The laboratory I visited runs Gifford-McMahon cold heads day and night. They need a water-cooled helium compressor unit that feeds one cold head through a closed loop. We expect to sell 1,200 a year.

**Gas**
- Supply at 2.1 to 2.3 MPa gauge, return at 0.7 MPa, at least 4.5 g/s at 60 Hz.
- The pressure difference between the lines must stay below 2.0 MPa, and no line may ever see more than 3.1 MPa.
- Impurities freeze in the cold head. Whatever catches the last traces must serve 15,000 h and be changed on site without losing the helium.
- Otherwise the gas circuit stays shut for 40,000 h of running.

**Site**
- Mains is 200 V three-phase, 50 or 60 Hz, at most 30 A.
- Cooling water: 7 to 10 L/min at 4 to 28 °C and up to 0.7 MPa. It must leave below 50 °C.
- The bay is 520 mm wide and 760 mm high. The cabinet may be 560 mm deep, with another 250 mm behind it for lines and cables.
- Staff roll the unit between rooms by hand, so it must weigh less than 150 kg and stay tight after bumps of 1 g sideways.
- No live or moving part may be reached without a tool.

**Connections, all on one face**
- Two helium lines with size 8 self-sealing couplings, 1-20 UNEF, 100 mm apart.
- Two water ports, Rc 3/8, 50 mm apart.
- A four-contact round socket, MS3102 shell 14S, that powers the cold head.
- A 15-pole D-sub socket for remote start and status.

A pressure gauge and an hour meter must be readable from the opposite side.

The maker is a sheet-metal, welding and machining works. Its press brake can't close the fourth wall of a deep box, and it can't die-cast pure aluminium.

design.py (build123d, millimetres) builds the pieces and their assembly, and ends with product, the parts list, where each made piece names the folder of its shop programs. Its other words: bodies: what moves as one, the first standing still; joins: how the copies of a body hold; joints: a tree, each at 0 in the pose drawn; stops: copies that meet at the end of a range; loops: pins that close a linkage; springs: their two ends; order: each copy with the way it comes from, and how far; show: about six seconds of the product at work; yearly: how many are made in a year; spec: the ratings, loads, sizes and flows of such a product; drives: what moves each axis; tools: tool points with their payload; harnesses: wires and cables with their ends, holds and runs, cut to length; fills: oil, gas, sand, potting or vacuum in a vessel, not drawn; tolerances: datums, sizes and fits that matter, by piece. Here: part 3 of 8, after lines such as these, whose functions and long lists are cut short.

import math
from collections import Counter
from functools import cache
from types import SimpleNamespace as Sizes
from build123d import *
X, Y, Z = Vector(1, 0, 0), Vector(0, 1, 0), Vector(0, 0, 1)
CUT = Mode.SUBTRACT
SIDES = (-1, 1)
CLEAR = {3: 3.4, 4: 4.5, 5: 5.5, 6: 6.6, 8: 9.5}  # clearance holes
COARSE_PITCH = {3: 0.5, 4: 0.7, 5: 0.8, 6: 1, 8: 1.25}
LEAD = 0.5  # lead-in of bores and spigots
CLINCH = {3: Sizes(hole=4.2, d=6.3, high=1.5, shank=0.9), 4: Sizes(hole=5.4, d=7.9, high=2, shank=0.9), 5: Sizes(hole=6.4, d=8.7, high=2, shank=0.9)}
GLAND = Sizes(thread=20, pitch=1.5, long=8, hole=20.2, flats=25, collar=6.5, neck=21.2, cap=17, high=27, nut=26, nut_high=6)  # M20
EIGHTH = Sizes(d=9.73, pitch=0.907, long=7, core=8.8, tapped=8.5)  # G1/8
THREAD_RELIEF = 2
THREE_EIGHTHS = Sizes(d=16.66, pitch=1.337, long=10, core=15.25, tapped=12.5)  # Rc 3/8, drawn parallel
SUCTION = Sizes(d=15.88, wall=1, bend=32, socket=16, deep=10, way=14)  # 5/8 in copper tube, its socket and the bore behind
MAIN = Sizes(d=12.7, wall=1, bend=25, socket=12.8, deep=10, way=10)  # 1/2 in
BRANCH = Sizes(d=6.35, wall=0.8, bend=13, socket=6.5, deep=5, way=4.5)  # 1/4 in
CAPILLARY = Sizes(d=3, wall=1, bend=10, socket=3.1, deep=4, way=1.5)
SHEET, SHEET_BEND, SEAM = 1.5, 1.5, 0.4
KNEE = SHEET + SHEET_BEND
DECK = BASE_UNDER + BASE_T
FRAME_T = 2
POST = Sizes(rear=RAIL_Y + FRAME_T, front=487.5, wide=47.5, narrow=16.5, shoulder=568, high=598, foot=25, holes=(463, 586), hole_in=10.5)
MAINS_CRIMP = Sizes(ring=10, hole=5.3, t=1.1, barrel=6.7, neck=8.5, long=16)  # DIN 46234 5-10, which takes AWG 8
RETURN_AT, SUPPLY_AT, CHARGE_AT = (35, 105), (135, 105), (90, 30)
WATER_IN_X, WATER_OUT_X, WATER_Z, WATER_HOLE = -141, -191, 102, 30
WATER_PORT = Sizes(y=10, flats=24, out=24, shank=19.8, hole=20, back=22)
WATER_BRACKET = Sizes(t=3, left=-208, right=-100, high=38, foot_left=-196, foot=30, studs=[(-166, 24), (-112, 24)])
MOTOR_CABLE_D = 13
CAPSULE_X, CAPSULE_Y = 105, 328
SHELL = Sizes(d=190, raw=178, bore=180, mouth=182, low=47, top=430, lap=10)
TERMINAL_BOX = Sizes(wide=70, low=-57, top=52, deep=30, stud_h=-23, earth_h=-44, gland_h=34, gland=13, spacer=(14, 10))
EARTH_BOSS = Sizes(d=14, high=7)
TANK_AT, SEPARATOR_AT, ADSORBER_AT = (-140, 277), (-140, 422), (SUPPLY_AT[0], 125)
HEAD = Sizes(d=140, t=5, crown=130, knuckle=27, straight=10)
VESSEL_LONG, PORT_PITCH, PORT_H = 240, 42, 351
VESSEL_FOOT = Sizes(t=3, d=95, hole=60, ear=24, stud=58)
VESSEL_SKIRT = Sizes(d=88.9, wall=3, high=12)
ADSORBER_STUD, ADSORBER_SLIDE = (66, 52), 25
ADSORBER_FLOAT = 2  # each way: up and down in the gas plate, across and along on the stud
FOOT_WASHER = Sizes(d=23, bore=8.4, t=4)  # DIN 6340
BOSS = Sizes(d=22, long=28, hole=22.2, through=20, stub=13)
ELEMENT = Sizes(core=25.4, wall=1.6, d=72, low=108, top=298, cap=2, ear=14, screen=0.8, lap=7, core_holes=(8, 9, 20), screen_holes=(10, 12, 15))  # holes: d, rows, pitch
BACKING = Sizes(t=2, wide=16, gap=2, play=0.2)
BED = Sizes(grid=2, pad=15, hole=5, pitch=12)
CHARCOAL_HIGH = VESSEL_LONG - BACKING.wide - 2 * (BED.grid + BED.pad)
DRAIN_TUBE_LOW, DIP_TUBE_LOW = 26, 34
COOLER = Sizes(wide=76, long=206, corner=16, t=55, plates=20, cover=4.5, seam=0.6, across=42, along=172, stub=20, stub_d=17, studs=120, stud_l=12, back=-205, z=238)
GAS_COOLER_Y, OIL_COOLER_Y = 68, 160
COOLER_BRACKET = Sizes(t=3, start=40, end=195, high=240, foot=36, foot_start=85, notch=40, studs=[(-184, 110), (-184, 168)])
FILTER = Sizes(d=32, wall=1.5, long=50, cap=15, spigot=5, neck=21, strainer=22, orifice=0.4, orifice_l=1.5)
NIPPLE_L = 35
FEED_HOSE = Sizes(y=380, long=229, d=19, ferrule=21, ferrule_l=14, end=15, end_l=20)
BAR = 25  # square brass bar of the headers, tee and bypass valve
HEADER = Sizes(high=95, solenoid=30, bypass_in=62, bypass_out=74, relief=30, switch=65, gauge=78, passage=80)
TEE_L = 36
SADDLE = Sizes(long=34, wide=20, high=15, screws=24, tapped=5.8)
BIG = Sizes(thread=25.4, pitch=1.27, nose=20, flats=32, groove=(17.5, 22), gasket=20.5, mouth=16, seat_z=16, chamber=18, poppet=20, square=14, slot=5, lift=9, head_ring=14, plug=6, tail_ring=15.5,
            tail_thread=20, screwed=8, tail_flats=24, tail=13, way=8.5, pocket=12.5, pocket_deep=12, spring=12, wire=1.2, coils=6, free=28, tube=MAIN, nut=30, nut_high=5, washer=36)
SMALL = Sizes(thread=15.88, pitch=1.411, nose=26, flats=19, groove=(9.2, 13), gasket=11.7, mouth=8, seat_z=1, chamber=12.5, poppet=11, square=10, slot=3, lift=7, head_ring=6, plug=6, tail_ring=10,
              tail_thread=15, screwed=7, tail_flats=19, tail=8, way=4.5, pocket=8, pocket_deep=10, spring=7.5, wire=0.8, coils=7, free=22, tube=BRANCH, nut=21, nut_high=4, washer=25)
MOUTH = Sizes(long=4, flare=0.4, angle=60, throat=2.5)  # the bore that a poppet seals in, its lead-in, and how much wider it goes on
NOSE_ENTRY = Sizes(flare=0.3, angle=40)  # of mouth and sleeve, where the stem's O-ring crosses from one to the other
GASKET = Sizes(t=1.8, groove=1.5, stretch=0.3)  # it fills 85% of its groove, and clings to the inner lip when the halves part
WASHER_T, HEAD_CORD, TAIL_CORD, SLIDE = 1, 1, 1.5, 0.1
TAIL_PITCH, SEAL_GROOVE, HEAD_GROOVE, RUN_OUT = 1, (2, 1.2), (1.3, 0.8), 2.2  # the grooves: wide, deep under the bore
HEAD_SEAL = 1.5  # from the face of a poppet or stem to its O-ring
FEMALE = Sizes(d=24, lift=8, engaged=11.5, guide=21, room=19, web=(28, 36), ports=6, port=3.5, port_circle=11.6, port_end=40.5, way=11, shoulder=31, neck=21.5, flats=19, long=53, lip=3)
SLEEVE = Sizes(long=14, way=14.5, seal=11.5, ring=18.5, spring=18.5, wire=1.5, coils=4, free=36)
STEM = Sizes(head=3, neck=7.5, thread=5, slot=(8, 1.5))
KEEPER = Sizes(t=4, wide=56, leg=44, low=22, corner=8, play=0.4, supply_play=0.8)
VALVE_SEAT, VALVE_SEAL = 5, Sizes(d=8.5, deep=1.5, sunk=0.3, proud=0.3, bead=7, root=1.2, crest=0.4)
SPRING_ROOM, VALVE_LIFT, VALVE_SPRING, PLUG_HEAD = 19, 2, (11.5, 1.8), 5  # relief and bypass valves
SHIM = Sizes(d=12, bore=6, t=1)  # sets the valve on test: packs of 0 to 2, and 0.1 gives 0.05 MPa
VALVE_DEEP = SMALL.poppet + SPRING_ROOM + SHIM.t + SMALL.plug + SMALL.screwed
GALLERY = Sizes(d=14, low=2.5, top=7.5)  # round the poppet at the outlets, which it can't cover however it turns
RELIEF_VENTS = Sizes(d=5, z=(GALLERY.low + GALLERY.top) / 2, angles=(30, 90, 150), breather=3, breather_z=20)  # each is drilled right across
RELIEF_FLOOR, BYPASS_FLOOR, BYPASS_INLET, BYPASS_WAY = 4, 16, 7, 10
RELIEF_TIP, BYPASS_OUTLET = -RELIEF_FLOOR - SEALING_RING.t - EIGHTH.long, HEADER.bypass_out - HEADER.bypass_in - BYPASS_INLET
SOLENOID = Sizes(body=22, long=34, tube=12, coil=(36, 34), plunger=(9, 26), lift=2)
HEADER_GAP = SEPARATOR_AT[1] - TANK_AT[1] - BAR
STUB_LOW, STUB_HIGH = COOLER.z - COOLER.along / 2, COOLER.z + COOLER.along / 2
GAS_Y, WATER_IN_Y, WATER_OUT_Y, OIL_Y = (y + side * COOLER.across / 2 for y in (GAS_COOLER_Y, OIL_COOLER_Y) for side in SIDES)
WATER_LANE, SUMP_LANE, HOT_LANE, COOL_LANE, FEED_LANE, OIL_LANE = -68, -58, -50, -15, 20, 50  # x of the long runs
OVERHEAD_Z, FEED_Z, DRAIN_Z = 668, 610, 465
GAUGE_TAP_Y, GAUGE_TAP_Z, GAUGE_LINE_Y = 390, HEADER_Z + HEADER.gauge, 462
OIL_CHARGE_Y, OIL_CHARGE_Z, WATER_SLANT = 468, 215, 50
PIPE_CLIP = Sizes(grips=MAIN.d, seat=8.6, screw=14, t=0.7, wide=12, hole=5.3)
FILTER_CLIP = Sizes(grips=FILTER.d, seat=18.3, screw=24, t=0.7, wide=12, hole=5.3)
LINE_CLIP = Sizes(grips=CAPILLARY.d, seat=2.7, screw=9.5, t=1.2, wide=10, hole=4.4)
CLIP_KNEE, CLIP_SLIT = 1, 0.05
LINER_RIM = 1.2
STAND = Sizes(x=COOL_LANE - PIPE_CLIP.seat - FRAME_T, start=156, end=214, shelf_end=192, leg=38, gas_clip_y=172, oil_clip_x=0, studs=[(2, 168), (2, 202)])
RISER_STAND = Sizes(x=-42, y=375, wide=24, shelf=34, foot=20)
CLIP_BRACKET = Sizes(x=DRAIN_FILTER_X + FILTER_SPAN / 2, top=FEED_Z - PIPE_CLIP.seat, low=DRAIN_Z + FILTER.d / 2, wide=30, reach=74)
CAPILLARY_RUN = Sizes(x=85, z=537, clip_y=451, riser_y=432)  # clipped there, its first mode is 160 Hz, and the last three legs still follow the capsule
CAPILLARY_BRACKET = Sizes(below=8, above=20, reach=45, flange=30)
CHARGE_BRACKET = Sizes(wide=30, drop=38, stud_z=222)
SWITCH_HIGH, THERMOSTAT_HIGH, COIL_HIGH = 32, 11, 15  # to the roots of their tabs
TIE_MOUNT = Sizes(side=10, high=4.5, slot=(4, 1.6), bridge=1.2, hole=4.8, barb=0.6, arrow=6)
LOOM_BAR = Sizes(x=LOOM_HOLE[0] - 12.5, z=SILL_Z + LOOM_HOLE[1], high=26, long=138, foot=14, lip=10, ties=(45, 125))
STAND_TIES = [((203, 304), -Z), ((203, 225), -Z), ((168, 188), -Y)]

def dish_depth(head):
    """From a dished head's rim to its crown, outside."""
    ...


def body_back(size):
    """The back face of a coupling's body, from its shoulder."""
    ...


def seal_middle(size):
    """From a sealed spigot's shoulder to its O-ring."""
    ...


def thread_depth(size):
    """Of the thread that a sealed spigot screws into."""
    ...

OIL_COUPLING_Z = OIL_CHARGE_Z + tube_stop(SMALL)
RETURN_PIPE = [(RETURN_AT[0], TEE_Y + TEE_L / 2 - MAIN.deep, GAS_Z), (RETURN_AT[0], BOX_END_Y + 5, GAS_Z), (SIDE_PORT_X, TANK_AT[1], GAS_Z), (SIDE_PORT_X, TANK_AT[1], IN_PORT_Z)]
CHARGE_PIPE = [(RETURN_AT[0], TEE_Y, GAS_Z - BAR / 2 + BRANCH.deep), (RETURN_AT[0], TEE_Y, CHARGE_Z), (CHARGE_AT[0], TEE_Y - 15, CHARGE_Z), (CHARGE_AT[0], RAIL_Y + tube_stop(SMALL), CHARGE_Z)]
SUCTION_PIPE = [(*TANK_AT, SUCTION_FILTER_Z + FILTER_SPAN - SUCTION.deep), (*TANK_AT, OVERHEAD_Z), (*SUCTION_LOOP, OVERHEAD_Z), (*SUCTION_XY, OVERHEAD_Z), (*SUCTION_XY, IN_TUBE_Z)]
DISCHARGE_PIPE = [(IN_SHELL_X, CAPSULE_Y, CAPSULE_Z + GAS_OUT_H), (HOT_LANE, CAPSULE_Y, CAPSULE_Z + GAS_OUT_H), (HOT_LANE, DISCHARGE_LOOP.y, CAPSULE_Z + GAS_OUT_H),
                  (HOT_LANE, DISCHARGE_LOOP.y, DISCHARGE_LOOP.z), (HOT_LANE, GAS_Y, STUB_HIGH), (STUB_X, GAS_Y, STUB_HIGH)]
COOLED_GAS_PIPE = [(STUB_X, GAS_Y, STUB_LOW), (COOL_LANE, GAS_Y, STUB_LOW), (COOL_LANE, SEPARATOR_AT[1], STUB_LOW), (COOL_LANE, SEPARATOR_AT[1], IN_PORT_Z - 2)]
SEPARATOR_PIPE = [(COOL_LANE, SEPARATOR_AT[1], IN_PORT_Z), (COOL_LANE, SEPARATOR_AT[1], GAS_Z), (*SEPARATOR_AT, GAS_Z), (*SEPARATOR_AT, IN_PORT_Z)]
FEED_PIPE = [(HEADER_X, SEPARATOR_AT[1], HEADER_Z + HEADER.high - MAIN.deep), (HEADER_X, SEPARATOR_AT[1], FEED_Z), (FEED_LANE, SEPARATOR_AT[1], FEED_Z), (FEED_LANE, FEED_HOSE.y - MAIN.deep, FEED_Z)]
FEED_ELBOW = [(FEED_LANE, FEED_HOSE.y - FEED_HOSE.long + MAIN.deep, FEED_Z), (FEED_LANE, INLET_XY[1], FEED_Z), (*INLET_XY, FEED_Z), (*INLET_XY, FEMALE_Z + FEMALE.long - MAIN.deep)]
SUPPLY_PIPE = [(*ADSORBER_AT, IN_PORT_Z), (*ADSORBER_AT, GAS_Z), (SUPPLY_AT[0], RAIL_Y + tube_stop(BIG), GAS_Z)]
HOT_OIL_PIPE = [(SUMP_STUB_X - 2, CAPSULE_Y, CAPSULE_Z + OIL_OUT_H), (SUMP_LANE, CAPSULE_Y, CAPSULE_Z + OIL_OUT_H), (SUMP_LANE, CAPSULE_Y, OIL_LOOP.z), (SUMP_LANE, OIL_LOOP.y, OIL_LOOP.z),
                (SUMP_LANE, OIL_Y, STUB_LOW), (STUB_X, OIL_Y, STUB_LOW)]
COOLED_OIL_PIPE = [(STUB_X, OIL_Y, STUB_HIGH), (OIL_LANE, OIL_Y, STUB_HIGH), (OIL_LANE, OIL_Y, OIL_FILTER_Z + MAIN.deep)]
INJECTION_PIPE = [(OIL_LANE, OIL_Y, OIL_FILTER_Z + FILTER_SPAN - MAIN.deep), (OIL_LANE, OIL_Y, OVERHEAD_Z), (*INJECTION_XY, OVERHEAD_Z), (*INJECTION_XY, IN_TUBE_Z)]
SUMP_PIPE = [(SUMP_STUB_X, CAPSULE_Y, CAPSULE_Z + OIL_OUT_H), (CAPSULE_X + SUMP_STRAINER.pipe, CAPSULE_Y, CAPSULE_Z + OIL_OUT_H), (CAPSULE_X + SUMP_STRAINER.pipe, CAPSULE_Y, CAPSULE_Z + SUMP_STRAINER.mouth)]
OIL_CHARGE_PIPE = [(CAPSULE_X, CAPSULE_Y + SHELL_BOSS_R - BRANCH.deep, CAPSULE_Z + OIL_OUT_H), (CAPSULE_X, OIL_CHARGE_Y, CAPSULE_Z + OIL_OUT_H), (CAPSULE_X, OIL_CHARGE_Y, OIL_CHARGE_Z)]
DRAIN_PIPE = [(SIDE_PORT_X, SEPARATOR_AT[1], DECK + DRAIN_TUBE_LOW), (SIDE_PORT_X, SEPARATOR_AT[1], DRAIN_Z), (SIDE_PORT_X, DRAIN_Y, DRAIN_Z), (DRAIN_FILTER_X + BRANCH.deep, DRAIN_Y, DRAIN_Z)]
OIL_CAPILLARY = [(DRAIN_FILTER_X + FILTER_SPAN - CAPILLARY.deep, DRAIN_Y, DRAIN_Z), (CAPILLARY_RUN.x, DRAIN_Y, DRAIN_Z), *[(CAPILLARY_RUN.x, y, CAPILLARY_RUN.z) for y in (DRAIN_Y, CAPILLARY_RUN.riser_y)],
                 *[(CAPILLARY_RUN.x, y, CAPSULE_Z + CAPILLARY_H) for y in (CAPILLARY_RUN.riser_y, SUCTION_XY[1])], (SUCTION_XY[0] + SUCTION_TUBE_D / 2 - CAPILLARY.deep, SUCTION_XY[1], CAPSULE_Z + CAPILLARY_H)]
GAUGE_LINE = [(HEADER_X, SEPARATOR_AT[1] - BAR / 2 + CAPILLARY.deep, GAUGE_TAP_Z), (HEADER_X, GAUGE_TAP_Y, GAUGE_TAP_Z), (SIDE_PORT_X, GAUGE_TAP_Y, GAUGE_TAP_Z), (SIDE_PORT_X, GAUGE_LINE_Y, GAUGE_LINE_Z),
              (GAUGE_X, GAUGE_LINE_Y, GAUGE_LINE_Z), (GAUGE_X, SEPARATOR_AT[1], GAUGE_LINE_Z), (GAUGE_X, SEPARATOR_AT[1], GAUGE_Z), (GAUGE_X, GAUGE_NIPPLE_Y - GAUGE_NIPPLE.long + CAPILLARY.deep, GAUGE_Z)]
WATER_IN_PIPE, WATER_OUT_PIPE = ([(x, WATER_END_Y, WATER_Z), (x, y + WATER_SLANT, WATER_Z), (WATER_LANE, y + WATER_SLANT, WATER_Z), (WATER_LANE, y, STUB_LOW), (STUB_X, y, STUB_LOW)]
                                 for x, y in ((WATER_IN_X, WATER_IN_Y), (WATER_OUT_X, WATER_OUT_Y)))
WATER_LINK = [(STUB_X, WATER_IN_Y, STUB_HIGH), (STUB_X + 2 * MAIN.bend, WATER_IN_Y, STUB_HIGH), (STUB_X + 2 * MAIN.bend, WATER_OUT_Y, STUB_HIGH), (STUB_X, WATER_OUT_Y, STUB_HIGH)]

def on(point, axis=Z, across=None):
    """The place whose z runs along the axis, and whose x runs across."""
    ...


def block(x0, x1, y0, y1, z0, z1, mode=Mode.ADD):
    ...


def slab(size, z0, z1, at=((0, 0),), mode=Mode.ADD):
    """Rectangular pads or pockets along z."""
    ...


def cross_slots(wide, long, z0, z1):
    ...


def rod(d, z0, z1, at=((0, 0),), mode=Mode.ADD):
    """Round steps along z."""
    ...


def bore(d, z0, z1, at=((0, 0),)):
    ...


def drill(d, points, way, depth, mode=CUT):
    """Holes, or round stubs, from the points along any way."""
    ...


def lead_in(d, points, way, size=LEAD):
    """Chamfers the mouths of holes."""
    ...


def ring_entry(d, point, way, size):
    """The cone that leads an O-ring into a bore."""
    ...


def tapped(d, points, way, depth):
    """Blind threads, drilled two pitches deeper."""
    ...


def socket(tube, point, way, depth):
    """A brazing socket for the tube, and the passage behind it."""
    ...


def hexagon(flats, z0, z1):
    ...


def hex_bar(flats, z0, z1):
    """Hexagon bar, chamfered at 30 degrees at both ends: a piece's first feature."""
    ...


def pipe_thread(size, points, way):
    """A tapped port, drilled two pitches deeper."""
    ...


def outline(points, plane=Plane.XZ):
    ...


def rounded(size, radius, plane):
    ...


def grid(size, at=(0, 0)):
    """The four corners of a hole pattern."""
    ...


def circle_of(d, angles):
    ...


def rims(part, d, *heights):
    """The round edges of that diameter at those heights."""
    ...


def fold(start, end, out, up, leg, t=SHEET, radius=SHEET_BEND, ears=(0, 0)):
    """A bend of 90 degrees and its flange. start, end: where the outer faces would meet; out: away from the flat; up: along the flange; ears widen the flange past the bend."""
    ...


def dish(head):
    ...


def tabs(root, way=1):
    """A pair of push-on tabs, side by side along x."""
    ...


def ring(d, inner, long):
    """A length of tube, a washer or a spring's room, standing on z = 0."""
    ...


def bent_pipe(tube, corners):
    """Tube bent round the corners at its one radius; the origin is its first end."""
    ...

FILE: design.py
def make_motor_terminal_box():
    """Its side flanges stand on the shell; z = 0 touches the shell at the terminal."""
    b, half = TERMINAL_BOX, TERMINAL_BOX.wide / 2
    reach = SHELL.d / 2 - math.sqrt(SHELL.d**2 / 4 - (half - SHEET) ** 2)
    with BuildPart() as part:
        block(KNEE - half, half - KNEE, b.low + KNEE, b.top - KNEE, b.deep - SHEET, b.deep)
        for side, y in zip(SIDES, (b.low, b.top)):
            fold((side * half, b.low + KNEE, b.deep), (side * half, b.top - KNEE, b.deep), X * side, -Z, b.deep + reach)
            fold((KNEE - half, y, b.deep), (half - KNEE, y, b.deep), Y * side, -Z, b.deep - 0.5)
        bore(CLEAR[8], b.deep - SHEET, b.deep, [(0, b.stud_h)])
        drill(GLAND.hole, [(half, b.gland_h, b.gland)], -X, SHEET)
    return part.part

def make_earth_boss():
    """Welded on the shell, and left bare for the motor cable's earth lug."""
    with BuildPart() as part:
        rod(EARTH_BOSS.d, 0, EARTH_BOSS.high)
        chamfer(rims(part, EARTH_BOSS.d, EARTH_BOSS.high), LEAD)
        bore(4, 0, EARTH_BOSS.high)
    return part.part


def make_terminal_box_spacer():
    return ring(*TERMINAL_BOX.spacer, TERMINAL_BOX.deep - SHEET)


# ================================================================ tank, separator and adsorber
VESSEL_BORE = HEAD.d - 2 * HEAD.t
CORE_HOLE_H = [(row + 0.75) * ELEMENT.core_holes[2] for row in range(ELEMENT.core_holes[1])]
VESSEL_PORTS = [(k * PORT_PITCH, 0) for k in (-1, 0, 1)]


def make_vessel_shell():
    return ring(HEAD.d, VESSEL_BORE, VESSEL_LONG)


def make_vessel_bottom_head():
    with BuildPart() as part:
        dish(HEAD)
    return part.part


def make_vessel_top_head():
    with BuildPart() as part:
        dish(HEAD)
        bore(BOSS.hole, 0, dish_depth(HEAD), VESSEL_PORTS)
    return part.part


def make_backing_ring():
    """Split ring behind each girth weld: it centres the head and keeps spatter out. In the adsorber the grids bear on it."""
    d = VESSEL_BORE - BACKING.play
    with BuildPart() as part:
        rod(d, -BACKING.wide / 2, BACKING.wide / 2)
        bore(d - 2 * BACKING.t, -BACKING.wide, BACKING.wide)
        block(0, d, -BACKING.gap / 2, BACKING.gap / 2, -BACKING.wide, BACKING.wide, CUT)
    return part.part


def make_vessel_skirt():
    return ring(VESSEL_SKIRT.d, VESSEL_SKIRT.d - 2 * VESSEL_SKIRT.wall, VESSEL_SKIRT.high)


def make_vessel_foot():
    with BuildPart() as part:
        with BuildSketch():
            Circle(VESSEL_FOOT.d / 2)
            SlotCenterPoint((0, 0), (VESSEL_FOOT.stud, VESSEL_FOOT.stud), VESSEL_FOOT.ear)
        extrude(amount=VESSEL_FOOT.t)
        bore(CLEAR[8], 0, VESSEL_FOOT.t, [(k * VESSEL_FOOT.stud, k * VESSEL_FOOT.stud) for k in SIDES])
        bore(VESSEL_FOOT.hole, 0, VESSEL_FOOT.t)  # vents the skirt
    return part.part


def make_adsorber_foot():
    """The slot lets the adsorber follow its coupling, whose nut is done up first, and slide back until that is out of the gas plate."""
    (x, y), edge = ADSORBER_STUD, FOOT_WASHER.d / 2 + ADSORBER_FLOAT
    with BuildPart() as part:
        with BuildSketch():
            Circle(VESSEL_FOOT.d / 2)
            RectangleRounded(x + edge, y + edge, edge, align=Align.MIN)
            with Locations((x, y - ADSORBER_SLIDE / 2)):
                SlotCenterToCenter(ADSORBER_SLIDE, 8 + 2 * ADSORBER_FLOAT, rotation=90, mode=CUT)
            Circle(CLEAR[8] / 2, mode=CUT)
        extrude(amount=VESSEL_FOOT.t)
    return part.part


def port_boss(tube):
    """Welded through a wall, with a brazing socket at each end; its outer face is on z = 0."""
    with BuildPart() as part:
        rod(BOSS.d, -BOSS.long, 0)
        chamfer(part.edges().filter_by(GeomType.CIRCLE), LEAD)
        if tube:
            socket(tube, (0, 0, 0), -Z, BOSS.long)
            socket(tube, (0, 0, -BOSS.long), Z, BOSS.long)
    return part.part


def make_port_boss():
    return port_boss(MAIN)


def make_small_port_boss():
    return port_boss(BRANCH)


def through_boss(tube):
    """Welded through a wall; the tube passes right through and is brazed at the outer face, on z = 0."""
    with BuildPart() as part:
        rod(BOSS.d, -BOSS.through, 0)
        bore(tube.socket, -BOSS.through, 0)
        chamfer(part.edges().filter_by(GeomType.CIRCLE), LEAD)
    return part.part


def make_through_boss():
    return through_boss(MAIN)


def make_small_through_boss():
    return through_boss(BRANCH)


def make_bake_out_plug():
    return port_boss(None)


def make_separator_core():
    """Hangs on the inlet boss; gas leaves through its holes into the fibre."""
    long = PORT_H - BOSS.long + ELEMENT.lap - ELEMENT.low
    with BuildPart() as part:
        rod(ELEMENT.core, 0, long)
        bore(ELEMENT.core - 2 * ELEMENT.wall, 0, long)
        for way in (X, Y):
            drill(ELEMENT.core_holes[0], [way * -ELEMENT.core + Z * h for h in CORE_HOLE_H], way, 2 * ELEMENT.core)
    return part.part


def make_separator_screen():
    """Punched flat and rolled, with its seam toward +x."""
    long, (d, rows, pitch) = ELEMENT.top - ELEMENT.low, ELEMENT.screen_holes
    with BuildPart() as part:
        rod(ELEMENT.d, 0, long)
        bore(ELEMENT.d - 2 * ELEMENT.screen, 0, long)
        with PolarLocations(ELEMENT.d / 2, rows, 180 / rows):
            with Locations(*[(0, 0, long / 2 + (row - (rows - 1) / 2) * pitch) for row in range(rows)]):
                Cylinder(d / 2, 6, rotation=(0, 90, 0), mode=CUT)
    return part.part


def make_separator_top_cap():
    return ring(ELEMENT.d + 2, ELEMENT.core + 0.2, ELEMENT.cap)


def make_separator_bottom_cap():
    """Its ear steadies the oil drain pipe."""
    with BuildPart() as part:
        with BuildSketch():
            Circle(ELEMENT.d / 2 + 1)
            SlotCenterPoint((PORT_PITCH / 2, 0), VESSEL_PORTS[2], ELEMENT.ear)
        extrude(amount=ELEMENT.cap)
        bore(BRANCH.socket, 0, ELEMENT.cap, VESSEL_PORTS[2:])
    return part.part


def make_separator_fibre():
    return ring(ELEMENT.d - 2 * ELEMENT.screen, ELEMENT.core, ELEMENT.top - ELEMENT.low)


def make_adsorber_dip_tube():
    """Stands in the lower grid while the charcoal is poured round it, and carries the inlet coupling above the head."""
    return ring(MAIN.d, MAIN.d - 2 * MAIN.wall, PORT_H - MAIN.deep + NIPPLE_L - DIP_TUBE_LOW)


def bed_layer(high, play=0.0):
    """A disc across the adsorber, round its dip tube."""
    rod(VESSEL_BORE - play, 0, high)
    bore(MAIN.d + play, 0, high, VESSEL_PORTS[:1])


def make_adsorber_grid():
    places = [(i * BED.pitch, k * BED.pitch) for i in range(-5, 6) for k in range(-5, 6)]
    with BuildPart() as part:
        bed_layer(BED.grid, 0.3)
        bore(BED.hole, 0, BED.grid, [p for p in places if math.hypot(*p) < VESSEL_BORE / 2 - 8 and math.dist(p, VESSEL_PORTS[0]) > MAIN.d])
    return part.part


def make_adsorber_pad():
    with BuildPart() as part:
        bed_layer(BED.pad)
    return part.part


def make_charcoal_bed():
    """Poured granules, drawn as one body."""
    with BuildPart() as part:
        bed_layer(CHARCOAL_HIGH, 0.8)
    return part.part


# ================================================================ coolers and water
COOLER_STUDS = [(0, side * COOLER.studs / 2) for side in SIDES]


def make_plate_cooler():
    """Bought. The back lies on z = 0, the long side along y; each medium runs between the two stubs of one side, its channels drawn as one."""
    stubs = grid((COOLER.across, COOLER.along))
    with BuildPart() as seam:  # between the skirts of two plates
        with BuildSketch():
            Rectangle(COOLER.wide + 2, COOLER.long + 2)
            RectangleRounded(COOLER.wide - 2 * COOLER.seam, COOLER.long - 2 * COOLER.seam, COOLER.corner - COOLER.seam, mode=CUT)
        extrude(amount=COOLER.seam)
    with BuildPart() as part:
        extrude(rounded((COOLER.wide, COOLER.long), COOLER.corner, Plane.XY), amount=COOLER.t)
        rod(COOLER.stub_d, COOLER.t, COOLER.t + COOLER.stub, stubs)
        for x, y in stubs:
            socket(MAIN, (x, y, COOLER.t + COOLER.stub), -Z, COOLER.stub + 10)
        slab((COOLER.wide / 4, COOLER.along + MAIN.way + 2), 4, COOLER.t - 4, [(side * COOLER.across / 2, 0) for side in SIDES], CUT)
        rod(6, -COOLER.stud_l, 0, COOLER_STUDS)  # welded on the cover plate by its maker
        with Locations(*[Z * (COOLER.cover + k * (COOLER.t - 2 * COOLER.cover) / COOLER.plates) for k in range(COOLER.plates + 1)]):
            add(seam.part, mode=CUT)
    return part.part


def make_cooler_bracket():
    """Origin on the deck, in the plane of its outer face."""
    b = COOLER_BRACKET
    with BuildPart() as part:
        block(0, b.t, b.foot_start, b.end, 2 * b.t, b.high)
        block(0, b.t, b.start, b.end, b.notch, b.high)
        fold((0, b.foot_start, 0), (0, b.end, 0), -Z, X, b.foot, b.t, b.t)
        drill(CLEAR[6], [(0, y, COOLER.z - DECK + side * COOLER.studs / 2) for y in (GAS_COOLER_Y, OIL_COOLER_Y) for side in SIDES], X, b.t)
        bore(CLEAR[6], 0, b.t, [(x - COOLER.back + b.t, y) for x, y in b.studs])
    return part.part


def make_water_bracket():
    """Origin on the deck, in the plane of its outer face."""
    b = WATER_BRACKET
    with BuildPart() as part:
        block(b.left, b.right, 0, b.t, 2 * b.t, b.high)
        fold((b.foot_left, 0, 0), (b.right, 0, 0), -Z, Y, b.foot, b.t, b.t)
        drill(WATER_PORT.hole, [(x, 0, WATER_Z - DECK) for x in (WATER_IN_X, WATER_OUT_X)], Y, b.t)
        with BuildSketch():  # open slots: it slides onto its pipes
            for x, y in b.studs:
                SlotCenterPoint((x, b.foot), (x, y - WATER_PORT.y), CLEAR[6])
        extrude(amount=b.t, mode=CUT)
    return part.part


def make_water_port():
    """Rc 3/8 female; its shoulder is on z = 0."""
    p = WATER_PORT
    with BuildPart() as part:
        hex_bar(p.flats, 0, p.out)
        rod(p.shank, -p.back, 0)
        chamfer(rims(part, p.shank, -p.back), LEAD)
        pipe_thread(THREE_EIGHTHS, [Z * p.out], -Z)
        socket(MAIN, (0, 0, -p.back), Z, p.back + p.out)
    return part.part


def make_water_plug():
    """Bought quick coupler, male half."""
    with BuildPart() as part:
        rod(THREE_EIGHTHS.d, -THREE_EIGHTHS.long, 0)
        hexagon(19, 0, 8)
        revolve(outline([(0, 8), (8, 8), (8, 20), (6, 22), (6, 25), (7.5, 26), (7.5, 28), (6, 29), (6, 33), (0, 33)]), Axis.Z)
        bore(8, -THREE_EIGHTHS.long, 33)
    return part.part


def make_water_socket():
    """Bought quick coupler, female half with its locking sleeve."""
    with BuildPart() as part:
        rod(THREE_EIGHTHS.d, -THREE_EIGHTHS.long, 0)
        hexagon(22, 0, 10)
        revolve(outline([(0, 10), (11.5, 10), (11.5, 18), (13, 19), (13, 27), (12, 28), (12, 33), (13.5, 34), (13.5, 39), (11.5, 40), (11.5, 44), (0, 44)]), Axis.Z)
        bore(15.2, 24, 44)
        bore(8, -THREE_EIGHTHS.long, 44)
    return part.part


# ================================================================ pipes
def make_return_pipe():
    return bent_pipe(MAIN, RETURN_PIPE)


def make_charge_pipe():
    return bent_pipe(BRANCH, CHARGE_PIPE)


def make_suction_pipe():
    return bent_pipe(SUCTION, SUCTION_PIPE)


def make_discharge_pipe():
    return bent_pipe(MAIN, DISCHARGE_PIPE)


def make_cooled_gas_pipe():
    return bent_pipe(MAIN, COOLED_GAS_PIPE)


def make_separator_pipe():
    return bent_pipe(MAIN, SEPARATOR_PIPE)


def make_adsorber_feed_pipe():
    return bent_pipe(MAIN, FEED_PIPE)


def make_adsorber_feed_elbow():
    return bent_pipe(MAIN, FEED_ELBOW)


def make_adsorber_feed_hose():
    """Bought; it lets the female coupling lift off the adsorber. Its corrugated core and braid are drawn as one plain wall."""
    h = FEED_HOSE
    with BuildPart() as part:
        rod(h.end, 0, h.long)
        rod(h.d, h.end_l, h.long - h.end_l)
        for end, way in ((0, 1), (h.long, -1)):
            rod(h.ferrule, end + way * h.end_l, end + way * (h.end_l + h.ferrule_l))
            socket(MAIN, Z * end, Z * way, h.long / 2)
    return part.part


def make_supply_pipe():
    return bent_pipe(MAIN, SUPPLY_PIPE)


def make_hot_oil_pipe():
    return bent_pipe(MAIN, HOT_OIL_PIPE)


def make_cooled_oil_pipe():
    return bent_pipe(MAIN, COOLED_OIL_PIPE)


def make_injection_pipe():
    return bent_pipe(MAIN, INJECTION_PIPE)


def make_sump_pipe():
    return bent_pipe(MAIN, SUMP_PIPE)


def make_oil_charge_pipe():
    return bent_pipe(BRANCH, OIL_CHARGE_PIPE)


def make_oil_drain_pipe():
    """One length from the separator's floor to the filter, so that no joint in it is hidden. It is brazed outside its boss and in the element's ear."""
    return bent_pipe(BRANCH, DRAIN_PIPE)


def make_oil_capillary():
    return bent_pipe(CAPILLARY, OIL_CAPILLARY)


def make_gauge_line():
    return bent_pipe(CAPILLARY, GAUGE_LINE)


def make_water_in_pipe():
    return bent_pipe(MAIN, WATER_IN_PIPE)


def make_water_out_pipe():
    return bent_pipe(MAIN, WATER_OUT_PIPE)


def make_water_link_pipe():
    return bent_pipe(MAIN, WATER_LINK)


def make_pipe_nipple():
    return ring(MAIN.d, MAIN.d - 2 * MAIN.wall, NIPPLE_L)


def make_bypass_pipe():
    return ring(BRANCH.d, BRANCH.d - 2 * BRANCH.wall, (HEADER_GAP - BAR) / 2 + 2 * BRANCH.deep)


def make_pipe_sleeve():
    with BuildPart() as part:
        rod(MAIN.socket + 2 * MAIN.wall, -MAIN.deep - 1, MAIN.deep + 1)
        for side in SIDES:
            socket(MAIN, (0, 0, side * (MAIN.deep + 1)), Z * -side, MAIN.deep + 1)
    return part.part


def make_return_tee():
    """The run lies along z; the charge branch leaves toward -y."""
    with BuildPart() as part:
        Box(BAR, BAR, TEE_L)
        for side in SIDES:
            socket(MAIN, (0, 0, side * TEE_L / 2), Z * -side, TEE_L / 2)
        socket(BRANCH, (0, -BAR / 2, 0), Y, BAR / 2)
    return part.part


SADDLE_SCREWS = [(side * SADDLE.screws / 2, 0, SADDLE.high) for side in SIDES]


def make_thermostat_saddle():
    """Brazed on a pipe that runs along x through the origin."""
    with BuildPart() as part:
        slab((SADDLE.long, SADDLE.wide), 0, SADDLE.high)
        drill(MAIN.socket, [(-SADDLE.long / 2, 0, 0)], X, SADDLE.long)
        tapped(3, SADDLE_SCREWS, -Z, SADDLE.tapped)
    return part.part


# ================================================================ pipe supports (the pipes of the capsule stay free, to flex as it shakes)
def make_pipe_stand():
    """Holds the cooled gas pipe on its side and the cooled oil pipe, with the oil filter, on its shelf. Origin on the deck, in the plane of its outer face."""
    s, knee, high = STAND, 2 * FRAME_T, STUB_HIGH - PIPE_CLIP.seat - DECK
    with BuildPart() as part:
        block(0, FRAME_T, s.start, s.end, knee, high - knee)
        fold((0, s.start, 0), (0, s.end, 0), -Z, X, s.leg, FRAME_T, FRAME_T)
        fold((0, s.start, high), (0, s.shelf_end, high), Z, X, s.leg, FRAME_T, FRAME_T)
        bore(CLEAR[6], 0, FRAME_T, [(x - s.x, y) for x, y in s.studs])
        bore(CLINCH[5].hole, high - FRAME_T, high, [(s.oil_clip_x - s.x, OIL_Y - PIPE_CLIP.screw)])
        drill(CLINCH[5].hole, [(0, s.gas_clip_y, STUB_LOW - PIPE_CLIP.screw - DECK)], X, FRAME_T)
        drill(TIE_MOUNT.hole, [(0, y, z - DECK) for (y, z), _ in STAND_TIES], X, FRAME_T)
    return part.part


def make_riser_stand():
    """Spot-welded to the deck, where the cooled gas pipe turns up. Origin under its shelf, in the plane of the web's outer face."""
    s, half, knee, high = RISER_STAND, RISER_STAND.wide / 2, 2 * FRAME_T, STUB_LOW - PIPE_CLIP.seat - DECK
    with BuildPart() as part:
        block(0, FRAME_T, -half, half, knee, high - knee)
        fold((FRAME_T, -half, 0), (FRAME_T, half, 0), -Z, -X, s.foot, FRAME_T, FRAME_T)
        fold((0, -half, high), (0, half, high), Z, X, s.shelf, FRAME_T, FRAME_T)
        bore(CLINCH[5].hole, high - FRAME_T, high, [(COOL_LANE - PIPE_CLIP.screw - s.x, 0)])
    return part.part


def make_clip_bracket():
    """Spot-welded behind the instrument plate: feed pipe and gauge line lie on its shelf, the drain filter hangs on its tail. Origin at the middle of its outer corner."""
    b, half = CLIP_BRACKET, CLIP_BRACKET.wide / 2
    with BuildPart() as part:
        block(-half, half, -FRAME_T, 0, b.low - b.top, -2 * FRAME_T)
        fold((-half, 0, 0), (half, 0, 0), Z, -Y, b.reach, FRAME_T, FRAME_T)
        bore(CLINCH[5].hole, -FRAME_T, 0, [(0, SEPARATOR_AT[1] + PIPE_CLIP.screw - POST.front)])
        bore(CLINCH[4].hole, -FRAME_T, 0, [(0, GAUGE_LINE_Y - LINE_CLIP.screw - POST.front)])
        drill(CLINCH[5].hole, [(0, 0, DRAIN_Z + FILTER_CLIP.screw - b.top)], -Y, FRAME_T)
    return part.part


def make_capillary_bracket():
    """Spot-welded behind the instrument plate. Origin on its outer corner, level with the capillary."""
    b = CAPILLARY_BRACKET
    with BuildPart() as part:
        block(-FRAME_T, 0, -b.reach, -2 * FRAME_T, -b.below, b.above)
        fold((0, 0, -b.below), (0, 0, b.above), Y, -X, b.flange, FRAME_T, FRAME_T)
        drill(CLINCH[4].hole, [(0, CAPILLARY_RUN.clip_y - POST.front, LINE_CLIP.screw)], -X, FRAME_T)
    return part.part


def make_oil_charge_bracket():
    """Steadies the oil charge coupling on the capsule; its slot drops over a stud. Origin on the shell, level with the coupling's shoulder."""
    b, half, reach = CHARGE_BRACKET, CHARGE_BRACKET.wide / 2, OIL_CHARGE_Y - CAPSULE_Y - SHELL.d / 2
    with BuildPart() as part:
        block(-half, half, KNEE, reach + half, 0, SHEET)
        fillet(part.edges().filter_by(Axis.Z).group_by(Axis.Y)[-1], 10)
        fold((-half, 0, SHEET), (half, 0, SHEET), -Y, -Z, b.drop + SHEET)
        bore(math.ceil(SMALL.thread) + 0.5, 0, SHEET, [(0, reach)])
        with BuildSketch(Plane.XZ):
            SlotCenterPoint((0, -b.drop), (0, b.stud_z - OIL_COUPLING_Z), CLEAR[8])
        extrude(amount=-SHEET, mode=CUT)
    return part.part


def clip_outline(radius, leg, long, knee):
    """A round with a leg of that thickness running off its lowest point."""
    with BuildSketch(Plane.XZ) as section:
        Circle(radius)
        with Locations((0, -radius)):
            Rectangle(long, leg, align=Align.MIN)
        fillet([v for v in section.vertices() if abs(v.Y + radius - leg) < 0.01 and v.X < radius], knee)
    return section.sketch


def p_clip(size):
    """Bought band, drawn closed round a pipe along y; its two legs lie on each other, toward +x."""
    with BuildPart() as part:
        extrude(clip_outline(size.seat, 2 * size.t, size.screw + size.wide / 2, CLIP_KNEE), amount=size.wide / 2, both=True)
        fillet(part.edges().filter_by(Axis.Z).group_by(Axis.X)[-1], 0.4 * size.wide)
        extrude(clip_outline(size.seat - size.t, CLIP_SLIT, size.screw + size.wide, CLIP_KNEE + size.t), amount=size.wide, both=True, mode=CUT)
        bore(size.hole, -size.seat, 0, [(size.screw, 0)])
    return part.part


def clip_liner(size):
    with BuildPart() as part:
        with BuildSketch(Plane.XZ):
            Circle(size.seat - size.t)
            Circle(size.grips / 2, mode=CUT)
        extrude(amount=size.wide / 2 + LINER_RIM, both=True)
    return part.part


def make_pipe_clip():
    return p_clip(PIPE_CLIP)


def make_pipe_clip_liner():
    return clip_liner(PIPE_CLIP)


def make_filter_clip():
    return p_clip(FILTER_CLIP)


def make_filter_clip_liner():
    return clip_liner(FILTER_CLIP)


def make_line_clip():
    return p_clip(LINE_CLIP)


# ================================================================ harness
def make_loom_bar():
    """Spot-welded to the control box; it carries the loom over the valves. Origin on the box's far wall, at the middle of its outer corner."""
    b, half = LOOM_BAR, LOOM_BAR.high / 2
    with BuildPart() as part:
        block(-SHEET, 0, KNEE, b.long, -half, half - KNEE)
        fold((0, 0, -half), (0, 0, half - KNEE), -Y, -X, b.foot)
        fold((0, 2 * KNEE, half), (0, b.long, half), Z, -X, b.lip)
        drill(TIE_MOUNT.hole, [(0, y, 0) for y in b.ties], -X, SHEET)
    return part.part


def make_tie_mount():
    """Bought; the wires lie on it along x, the tie passes under its bridge, and its arrow snaps through the sheet under z = 0."""
    m, stem = TIE_MOUNT, TIE_MOUNT.hole / 2
    with BuildPart() as part:
        extrude(rounded((m.side, m.side), 1.5, Plane.XY), amount=m.high)
        slab((m.slot[0], m.side), m.high - m.bridge - m.slot[1], m.high - m.bridge, mode=CUT)
        revolve(outline([(0, 0), (stem, 0), (stem, -FRAME_T), (stem + m.barb, -FRAME_T), (stem - m.barb, -m.arrow), (0, -m.arrow)]), Axis.Z)
        slab((2 * m.hole, stem), -m.arrow, 0, mode=CUT)
    return part.part


def make_ring_terminal():
    """Bought, with its barrel bent up beside the screw, toward +y."""
    c = MAINS_CRIMP
    with BuildPart() as part:
        rod(c.ring, 0, c.t)
        block(-c.barrel / 2, c.barrel / 2, 0, c.neck, 0, c.t)
        rod(c.barrel, 0, c.long, [(0, c.neck)])
        bore(c.hole, 0, c.t)
    return part.part


def make_cable_gland():
    """Bought; body, seal and dome nut are drawn as one, tightened on the motor cable."""
    g = GLAND
    with BuildPart() as part:
        rod(g.flats - 1, g.cap, g.high)
        fillet(rims(part, g.flats - 1, g.high), 5)
        hexagon(g.flats, g.collar + 1, g.cap)
        rod(g.neck, 0, g.cap)
        hexagon(g.flats, 0, g.collar)
        shank(part, g.thread, g.long)
        bore(MOTOR_CABLE_D, -g.long, g.high)
        bore(MOTOR_CABLE_D + 2, -g.long, g.collar)
    return part.part


# ================================================================ filters
FILTER_BORE = FILTER.d - 2 * FILTER.wall


def make_filter_can():
    return ring(FILTER.d, FILTER_BORE, FILTER.long)


def filter_cap(tube):
    """Its shoulder seats on the can at z = 0; the tube enters from above."""
    with BuildPart() as part:
        revolve(outline([(0, -FILTER.spigot), (FILTER_BORE / 2 - 0.05, -FILTER.spigot), (FILTER_BORE / 2 - 0.05, 0), (FILTER.d / 2, 0), (FILTER.d / 2, 3),
                         (tube.socket / 2 + 2.5, 7), (tube.socket / 2 + 2.5, FILTER.cap), (0, FILTER.cap)]), Axis.Z)
        socket(tube, (0, 0, FILTER.cap), -Z, FILTER.cap)
        bore(FILTER.strainer, -FILTER.spigot, 0)
        chamfer(part.edges().group_by(Axis.Z)[0], LEAD)
    return part.part


def make_filter_cap():
    return filter_cap(MAIN)


def make_suction_filter_cap():
    return filter_cap(SUCTION)


def make_drain_filter_cap():
    return filter_cap(BRANCH)

def make_capillary_filter_cap():
    """Its orifice, behind the strainer, lets 0.2 g/s of helium back with the separator's oil."""
    with BuildPart() as part:
        add(filter_cap(CAPILLARY))
        rod(CAPILLARY.way, 0, FILTER.orifice_l)
        bore(FILTER.orifice, 0, FILTER.orifice_l)
    return part.part


def make_filter_strainer():
    """Bought thimble, pressed into the inlet cap; its mesh is drawn as windows."""
    long = FILTER.long - 2 * FILTER.spigot
    with BuildPart() as part:
        rod(FILTER.strainer + 0.1, 0, long)
        bore(FILTER.strainer - 1.2, 0, long - 0.6)
        cross_slots(10, FILTER.d, 2 * FILTER.spigot, long - 4)
    return part.part


# ================================================================ headers and valves
def make_high_header():
    """Stands on the separator's outlet; the valves and the gauge line lie toward -y."""
    with BuildPart() as part:
        slab((BAR, BAR), 0, HEADER.high)
        socket(MAIN, (0, 0, 0), Z, HEADER.high)
        socket(MAIN, (0, 0, HEADER.high), -Z, MAIN.deep)
        for h in (HEADER.solenoid, HEADER.bypass_in):
            socket(BRANCH, (0, -BAR / 2, h), Y, BAR / 2)
        socket(CAPILLARY, (0, -BAR / 2, HEADER.gauge), Y, BAR / 2)
        pipe_thread(EIGHTH, [(0, BAR / 2, h) for h in (HEADER.relief, HEADER.switch)], -Y)
    return part.part


def make_low_header():
    """Stands on the tank; the valves lie toward +y."""
    with BuildPart() as part:
        slab((BAR, BAR), 0, HEADER.high)
        socket(MAIN, (0, 0, 0), Z, HEADER.passage)
        pipe_thread(EIGHTH, [Z * HEADER.high], -Z)
        bore(EIGHTH.core, HEADER.passage, HEADER.high)
        for h in (HEADER.solenoid, HEADER.bypass_out):
            socket(BRANCH, (0, BAR / 2, h), -Y, BAR / 2)
    return part.part


def spigot_seat(size, z, way):
    """What a sealed spigot screws into, from a face: thread, relief, and the lead-in for its O-ring."""
    end = z + way * (thread_depth(size) + THREAD_RELIEF)
    bore(size.tail_thread, z, end)
    bore(size.tail_thread + 0.3, end - way * THREAD_RELIEF, end)
    with Locations(on(Z * end, Z * way)):
        Cone((size.tail_thread - TAIL_PITCH) / 2, size.chamber / 2, 1.5, align=(Align.CENTER, Align.CENTER, Align.MIN), mode=CUT)


def relieved_thread(d, pitch, root, tip):
    """A male thread that stands on a shoulder, with its relief and chamfer."""
    way, core = math.copysign(1, tip - root), d / 2 - 0.75 * pitch
    start, bevel = root + way * THREAD_RELIEF, 0.6 * pitch
    revolve(outline([(0, root), (core, root), (core, start), (d / 2, start), (d / 2, tip - way * bevel), (d / 2 - bevel, tip), (0, tip)]), Axis.Z)


def valve_chamber():
    """The room of poppet, spring and plug, above a seat at z = 0."""
    bore(SMALL.chamber, 0, VALVE_DEEP)
    bore(GALLERY.d, GALLERY.low, GALLERY.top)
    spigot_seat(SMALL, VALVE_DEEP, -1)


def make_relief_valve_body():
    """Opens at 2.68 MPa and passes all that the scrolls sweep at 2.8. Its six vents have 118 mm2, and the spring's room is open to the air."""
    v = RELIEF_VENTS
    with BuildPart() as part:
        hex_bar(SMALL.flats, -RELIEF_FLOOR, VALVE_DEEP)
        relieved_thread(EIGHTH.d, EIGHTH.pitch, -RELIEF_FLOOR, RELIEF_TIP)
        valve_chamber()
        bore(VALVE_SEAT, RELIEF_TIP, 0)
        for x, y in circle_of(SMALL.flats, v.angles):
            with Locations(on((x, y, v.z), (-x, -y), Z)):
                Cylinder(v.d / 2, SMALL.flats, align=(Align.CENTER, Align.CENTER, Align.MIN), mode=CUT)
        drill(v.breather, [(0, -SMALL.flats / 2, v.breather_z)], Y, SMALL.flats)
    return part.part


def make_bypass_valve_body():
    """Opens at 1.8 MPa between the high side (+y, under the seat) and the low side."""
    with BuildPart() as part:
        slab((BAR, BAR), -BYPASS_FLOOR, VALVE_DEEP)
        valve_chamber()
        bore(VALVE_SEAT, -BYPASS_WAY, 0)
        socket(BRANCH, (0, BAR / 2, -BYPASS_INLET), -Y, BAR / 2)
        socket(BRANCH, (0, -BAR / 2, BYPASS_OUTLET), Y, BAR / 2)
    return part.part


def sealed_spigot(size):
    """A thread and, ahead of it, a nose with an O-ring's groove, standing on z = 0."""
    r, floor, tip = size.chamber / 2 - 0.05, size.chamber / 2 - SEAL_GROOVE[1], size.screwed + size.plug
    low, high = (seal_middle(size) + side * SEAL_GROOVE[0] / 2 for side in SIDES)
    relieved_thread(size.tail_thread, TAIL_PITCH, 0, size.screwed)
    revolve(outline([(0, size.screwed), (r, size.screwed), (r, low), (floor, low), (floor, high), (r, high), (r, tip - 0.3), (r - 0.3, tip), (0, tip)]), Axis.Z)


def make_valve_plug():
    """Closes the relief or bypass valve; its pin carries the shims and stops the poppet."""
    nose = SMALL.screwed + SMALL.plug
    with BuildPart() as part:
        hex_bar(SMALL.tail_flats, -PLUG_HEAD, 0)
        sealed_spigot(SMALL)
        rod(SHIM.bore - 0.2, nose, nose + SHIM.t + SPRING_ROOM - VALVE_LIFT)
        chamfer(part.edges().group_by(Axis.Z)[-1], 0.3)
    return part.part


def poppet_guide(size):
    """Under z = 0: its corners guide it, and gas passes the flats and the slots in its back."""
    rod(size.chamber - SLIDE, -size.poppet, 0)
    slab([size.square] * 2, -size.poppet, 0, mode=Mode.INTERSECT)
    cross_slots(size.slot, size.chamber, -size.poppet, size.slot - size.poppet)


def make_valve_poppet():
    """Of the relief and bypass valves; its rim stops on the seat."""
    with BuildPart() as part:
        poppet_guide(SMALL)
        bore(VALVE_SEAL.d, -VALVE_SEAL.deep, 0)
    return part.part


def make_valve_seal():
    """Vulcanised into the poppet's recess, so that no gas gets under it."""
    s, r = VALVE_SEAL, VALVE_SEAL.bead / 2
    with BuildPart() as part:
        rod(s.d, -s.deep, -s.sunk)
        revolve(outline([(r - s.root / 2, -s.sunk), (r + s.root / 2, -s.sunk), (r + s.crest / 2, s.proud), (r - s.crest / 2, s.proud)]), Axis.Z)
    return part.part


def make_relief_spring():
    """20 N/mm: 103 N on the seal's bead of 7 mm."""
    return ring(VALVE_SPRING[0], VALVE_SPRING[0] - 2 * VALVE_SPRING[1], SPRING_ROOM)


def make_bypass_spring():
    """As the relief spring, but shorter when free: 70 N."""
    return make_relief_spring()


def make_solenoid_valve():
    """Bought, open without current. Its copper tails lie along x, the coil stands along z."""
    s, reach = SOLENOID, HEADER_GAP / 2 + BRANCH.deep
    with BuildPart() as part:
        Box(s.long, s.body, s.body)
        drill(BRANCH.d, [(-reach, 0, 0)], X, 2 * reach, Mode.ADD)
        rod(s.tube, 0, s.body / 2 + s.coil[1] + 4)
        bore(s.plunger[0] + 0.1, 0, s.plunger[1] + s.lift)
        rod(s.plunger[0] + 5, 0, 5, mode=CUT)
        drill(BRANCH.way, [(reach, 0, 0)], -X, reach - 5)
        drill(BRANCH.way, [(-reach, 0, 0)], X, reach - 10)
        bore(3, -8, 0, [(0, 0), (-12, 0)])
        drill(3.5, [(-14, 0, -7)], X, 16)
    return part.part


def make_solenoid_plunger():
    with BuildPart() as part:
        rod(SOLENOID.plunger[0], 0, SOLENOID.plunger[1])
    return part.part


def make_solenoid_coil():
    with BuildPart() as part:
        extrude(rounded((SOLENOID.coil[0], 2 * COIL_HIGH), 6, Plane.XY), amount=SOLENOID.coil[1])
        bore(SOLENOID.tube, 0, SOLENOID.coil[1])
        with Locations(on(Z * SOLENOID.coil[1] / 2, Y, -Z)):
            tabs(COIL_HIGH)
    return part.part


def make_pressure_switch():
    """Bought cartridge switch; its shoulder is on z = 0."""
    with BuildPart() as part:
        rod(EIGHTH.d, -EIGHTH.long, 0)
        hexagon(14, 0, 8)
        rod(24, 8, SWITCH_HIGH)
        fillet(rims(part, 24, 8, SWITCH_HIGH), 2)
        tabs(SWITCH_HIGH)
    return part.part


def make_thermostat():
    """Bought snap disc with its bracket along y; the sensing face is on z = 0."""
    with BuildPart() as part:
        with BuildSketch():
            SlotOverall(SADDLE.screws + 8, 8, rotation=90)
            Circle(9)
        extrude(amount=1)
        rod(15, 0, THERMOSTAT_HIGH)
        tabs(THERMOSTAT_HIGH)
        bore(CLEAR[3], 0, 1, [(0, side * SADDLE.screws / 2) for side in SIDES])
    return part.part


# ================================================================ self-sealing couplings: z points out, the shoulder is on z = 0
def coupling_body(size):
    back = body_back(size)
    with BuildPart() as part:
        hex_bar(size.flats, back, 0)
        rod(size.thread, 0, size.nose)
        chamfer(rims(part, size.thread, size.nose), 0.8)
        bore(size.groove[1], size.nose - GASKET.groove, size.nose)
        rod(size.groove[0], size.nose - GASKET.groove, size.nose)
        bore(size.mouth, back, size.nose)
        bore(size.chamber, back, size.seat_z)
        if size.seat_z < size.nose - MOUTH.long:
            bore(size.mouth + MOUTH.throat, size.seat_z, size.nose - MOUTH.long)
        ring_entry(size.mouth, Z * (size.nose - MOUTH.long), Z, MOUTH)
        ring_entry(size.mouth, Z * size.nose, -Z, NOSE_ENTRY)
        spigot_seat(size, back, 1)
    return part.part


def coupling_tail(size):
    """Screws into the body's back at z = 0, seats the spring and takes the tube."""
    nose = size.screwed + size.plug
    with BuildPart() as part:
        hex_bar(size.tail_flats, -size.tail, 0)
        sealed_spigot(size)
        bore(size.pocket, nose - size.pocket_deep, nose)
        bore(size.tube.socket, -size.tail, size.tube.deep - size.tail)
        lead_in(size.tube.socket, [Z * -size.tail], Z)
        bore(size.way, -size.tail, nose)
    return part.part


def seal_groove(bore_d, size, middle):
    """Round a head or sleeve that slides in that bore."""
    low, high = (middle + side * size[0] / 2 for side in SIDES)
    floor = bore_d / 2 - size[1]
    revolve(outline([(floor, low), (bore_d, low), (bore_d, high), (floor, high)]), Axis.Z, mode=CUT)


def poppet(size):
    """Its corners stop on z = 0. The head then fills the mouth, flush with the nose, where the stem of the female half meets it."""
    head = size.nose - size.seat_z
    with BuildPart() as part:
        poppet_guide(size)
        rod(size.mouth - SLIDE, 0, head)
        chamfer(rims(part, size.mouth - SLIDE, head), 0.3)
        seal_groove(size.mouth, HEAD_GROOVE, head - HEAD_SEAL)
    return part.part


def bulkhead_nut(size):
    with BuildPart() as part:
        hex_bar(size.nut, 0, size.nut_high)
        bore(size.thread, 0, size.nut_high)
    return part.part


def make_gas_coupling_body():
    return coupling_body(BIG)


def make_charge_coupling_body():
    return coupling_body(SMALL)


def make_gas_coupling_tail():
    return coupling_tail(BIG)


def make_charge_coupling_tail():
    return coupling_tail(SMALL)


def make_gas_poppet():
    return poppet(BIG)


def make_small_poppet():
    return poppet(SMALL)


def make_gas_coupling_spring():
    return ring(BIG.spring, BIG.spring - 2 * BIG.wire, BIG.lift + BIG.pocket_deep)


def make_inner_coupling_spring():
    """The same spring as it sits in the joined coupling."""
    return ring(BIG.spring, BIG.spring - 2 * BIG.wire, BIG.lift + BIG.pocket_deep - FEMALE.lift)


def make_charge_coupling_spring():
    return ring(SMALL.spring, SMALL.spring - 2 * SMALL.wire, SMALL.lift + SMALL.pocket_deep)


def make_gas_coupling_nut():
    return bulkhead_nut(BIG)


def make_charge_coupling_nut():
    return bulkhead_nut(SMALL)


def make_gas_coupling_washer():
    return ring(BIG.washer, math.ceil(BIG.thread), WASHER_T)


def make_charge_coupling_washer():
    return ring(SMALL.washer, math.ceil(SMALL.thread) + 0.5, WASHER_T)


def make_gas_coupling_gasket():
    return ring(BIG.gasket, BIG.groove[0] - GASKET.stretch, GASKET.t)


def make_charge_coupling_gasket():
    return ring(SMALL.gasket, SMALL.groove[0] - GASKET.stretch, GASKET.t)


def make_coupling_keeper():
    """Spot-welded behind the gas plate: it holds all three hexagons while a line is done up or undone. The adsorber's slides up and down between upright jaws, and may stand 2.6 degrees off. Origin as the plate's."""
    k = KEEPER
    with BuildPart() as part:
        with BuildSketch() as plan:
            SlotCenterPoint((Vector(RETURN_AT) + Vector(SUPPLY_AT)) / 2, SUPPLY_AT, k.wide)
            SlotCenterPoint((CHARGE_AT[0], (CHARGE_AT[1] + SUPPLY_AT[1]) / 2), CHARGE_AT, k.leg)
            fillet([v for v in plan.vertices() if abs(v.Y - SUPPLY_AT[1] + k.wide / 2) < 0.01 and abs(v.X - CHARGE_AT[0]) < k.leg], k.corner)
            with Locations((CHARGE_AT[0], k.low)):  # clear of the rear rail
                Rectangle(k.leg, k.leg, align=(Align.CENTER, Align.MAX), mode=CUT)
            for at, size in ((RETURN_AT, BIG), (CHARGE_AT, SMALL)):
                with Locations(at):
                    RegularPolygon((size.flats + k.play) / 2, 6, major_radius=False, mode=CUT)
            with Locations(*[Vector(SUPPLY_AT) + Y * side * ADSORBER_FLOAT for side in SIDES]):
                RegularPolygon((BIG.flats + k.supply_play) / 2, 6, major_radius=False, rotation=30, mode=CUT)
        extrude(amount=KEEPER.t)
    return part.part


FEMALE_PORTS = circle_of(FEMALE.port_circle, range(30, 360, 360 // FEMALE.ports))


def make_female_coupling_body():
    """Brazed on its pipe, with flats for a second spanner; spring, sleeve and stem go in from the front. Its face bottoms on the male half at z = 0."""
    f = FEMALE
    with BuildPart() as part:
        rod(f.neck, f.long - MAIN.deep, f.long)
        slab((f.d, f.flats), 0, f.long, mode=Mode.INTERSECT)
        rod(f.neck, 0, f.long - MAIN.deep)
        rod(f.d, 0, f.shoulder)
        bore(f.guide, 0, SLEEVE.long)
        lead_in(f.guide, [Z * 0], Z)
        bore(f.room, 0, f.web[0])
        bore(STEM.thread, *f.web)
        bore(f.port, f.web[0], f.port_end, FEMALE_PORTS)
        bore(f.way, f.web[1], f.long)
        socket(MAIN, Z * f.long, -Z, MAIN.deep)
    return part.part


def make_coupling_sleeve():
    """Apart, it stands round the stem's head and shuts the female half. It seals on the male half's gasket 2 mm before either valve opens."""
    with BuildPart() as part:
        rod(FEMALE.guide - SLIDE, 0, SLEEVE.long)
        bore(SLEEVE.way, 0, SLEEVE.long)
        bore(BIG.mouth, 0, STEM.head)
        ring_entry(BIG.mouth, Z * 0, Z, NOSE_ENTRY)
        chamfer(rims(part, FEMALE.guide - SLIDE, SLEEVE.long), 0.3)
        seal_groove(FEMALE.guide, SEAL_GROOVE, SLEEVE.seal)
    return part.part


def make_coupling_stem():
    """Fast in the female half's web; its head enters the male half's mouth and pushes the poppet open."""
    tip = -FEMALE.lift
    with BuildPart() as part:
        rod(BIG.mouth - SLIDE, tip, tip + STEM.head)
        chamfer(rims(part, BIG.mouth - SLIDE, tip), 0.3)
        seal_groove(BIG.mouth, HEAD_GROOVE, tip + HEAD_SEAL)
        rod(STEM.neck, tip, FEMALE.web[0])
        relieved_thread(STEM.thread, COARSE_PITCH[STEM.thread], *FEMALE.web)
        with BuildSketch(Plane.XY.offset(tip)):
            SlotOverall(*STEM.slot)
        extrude(amount=STEM.slot[1], mode=CUT)
    return part.part


def make_sleeve_spring():
    return ring(SLEEVE.spring, SLEEVE.spring - 2 * SLEEVE.wire, FEMALE.web[0] - SLEEVE.long)
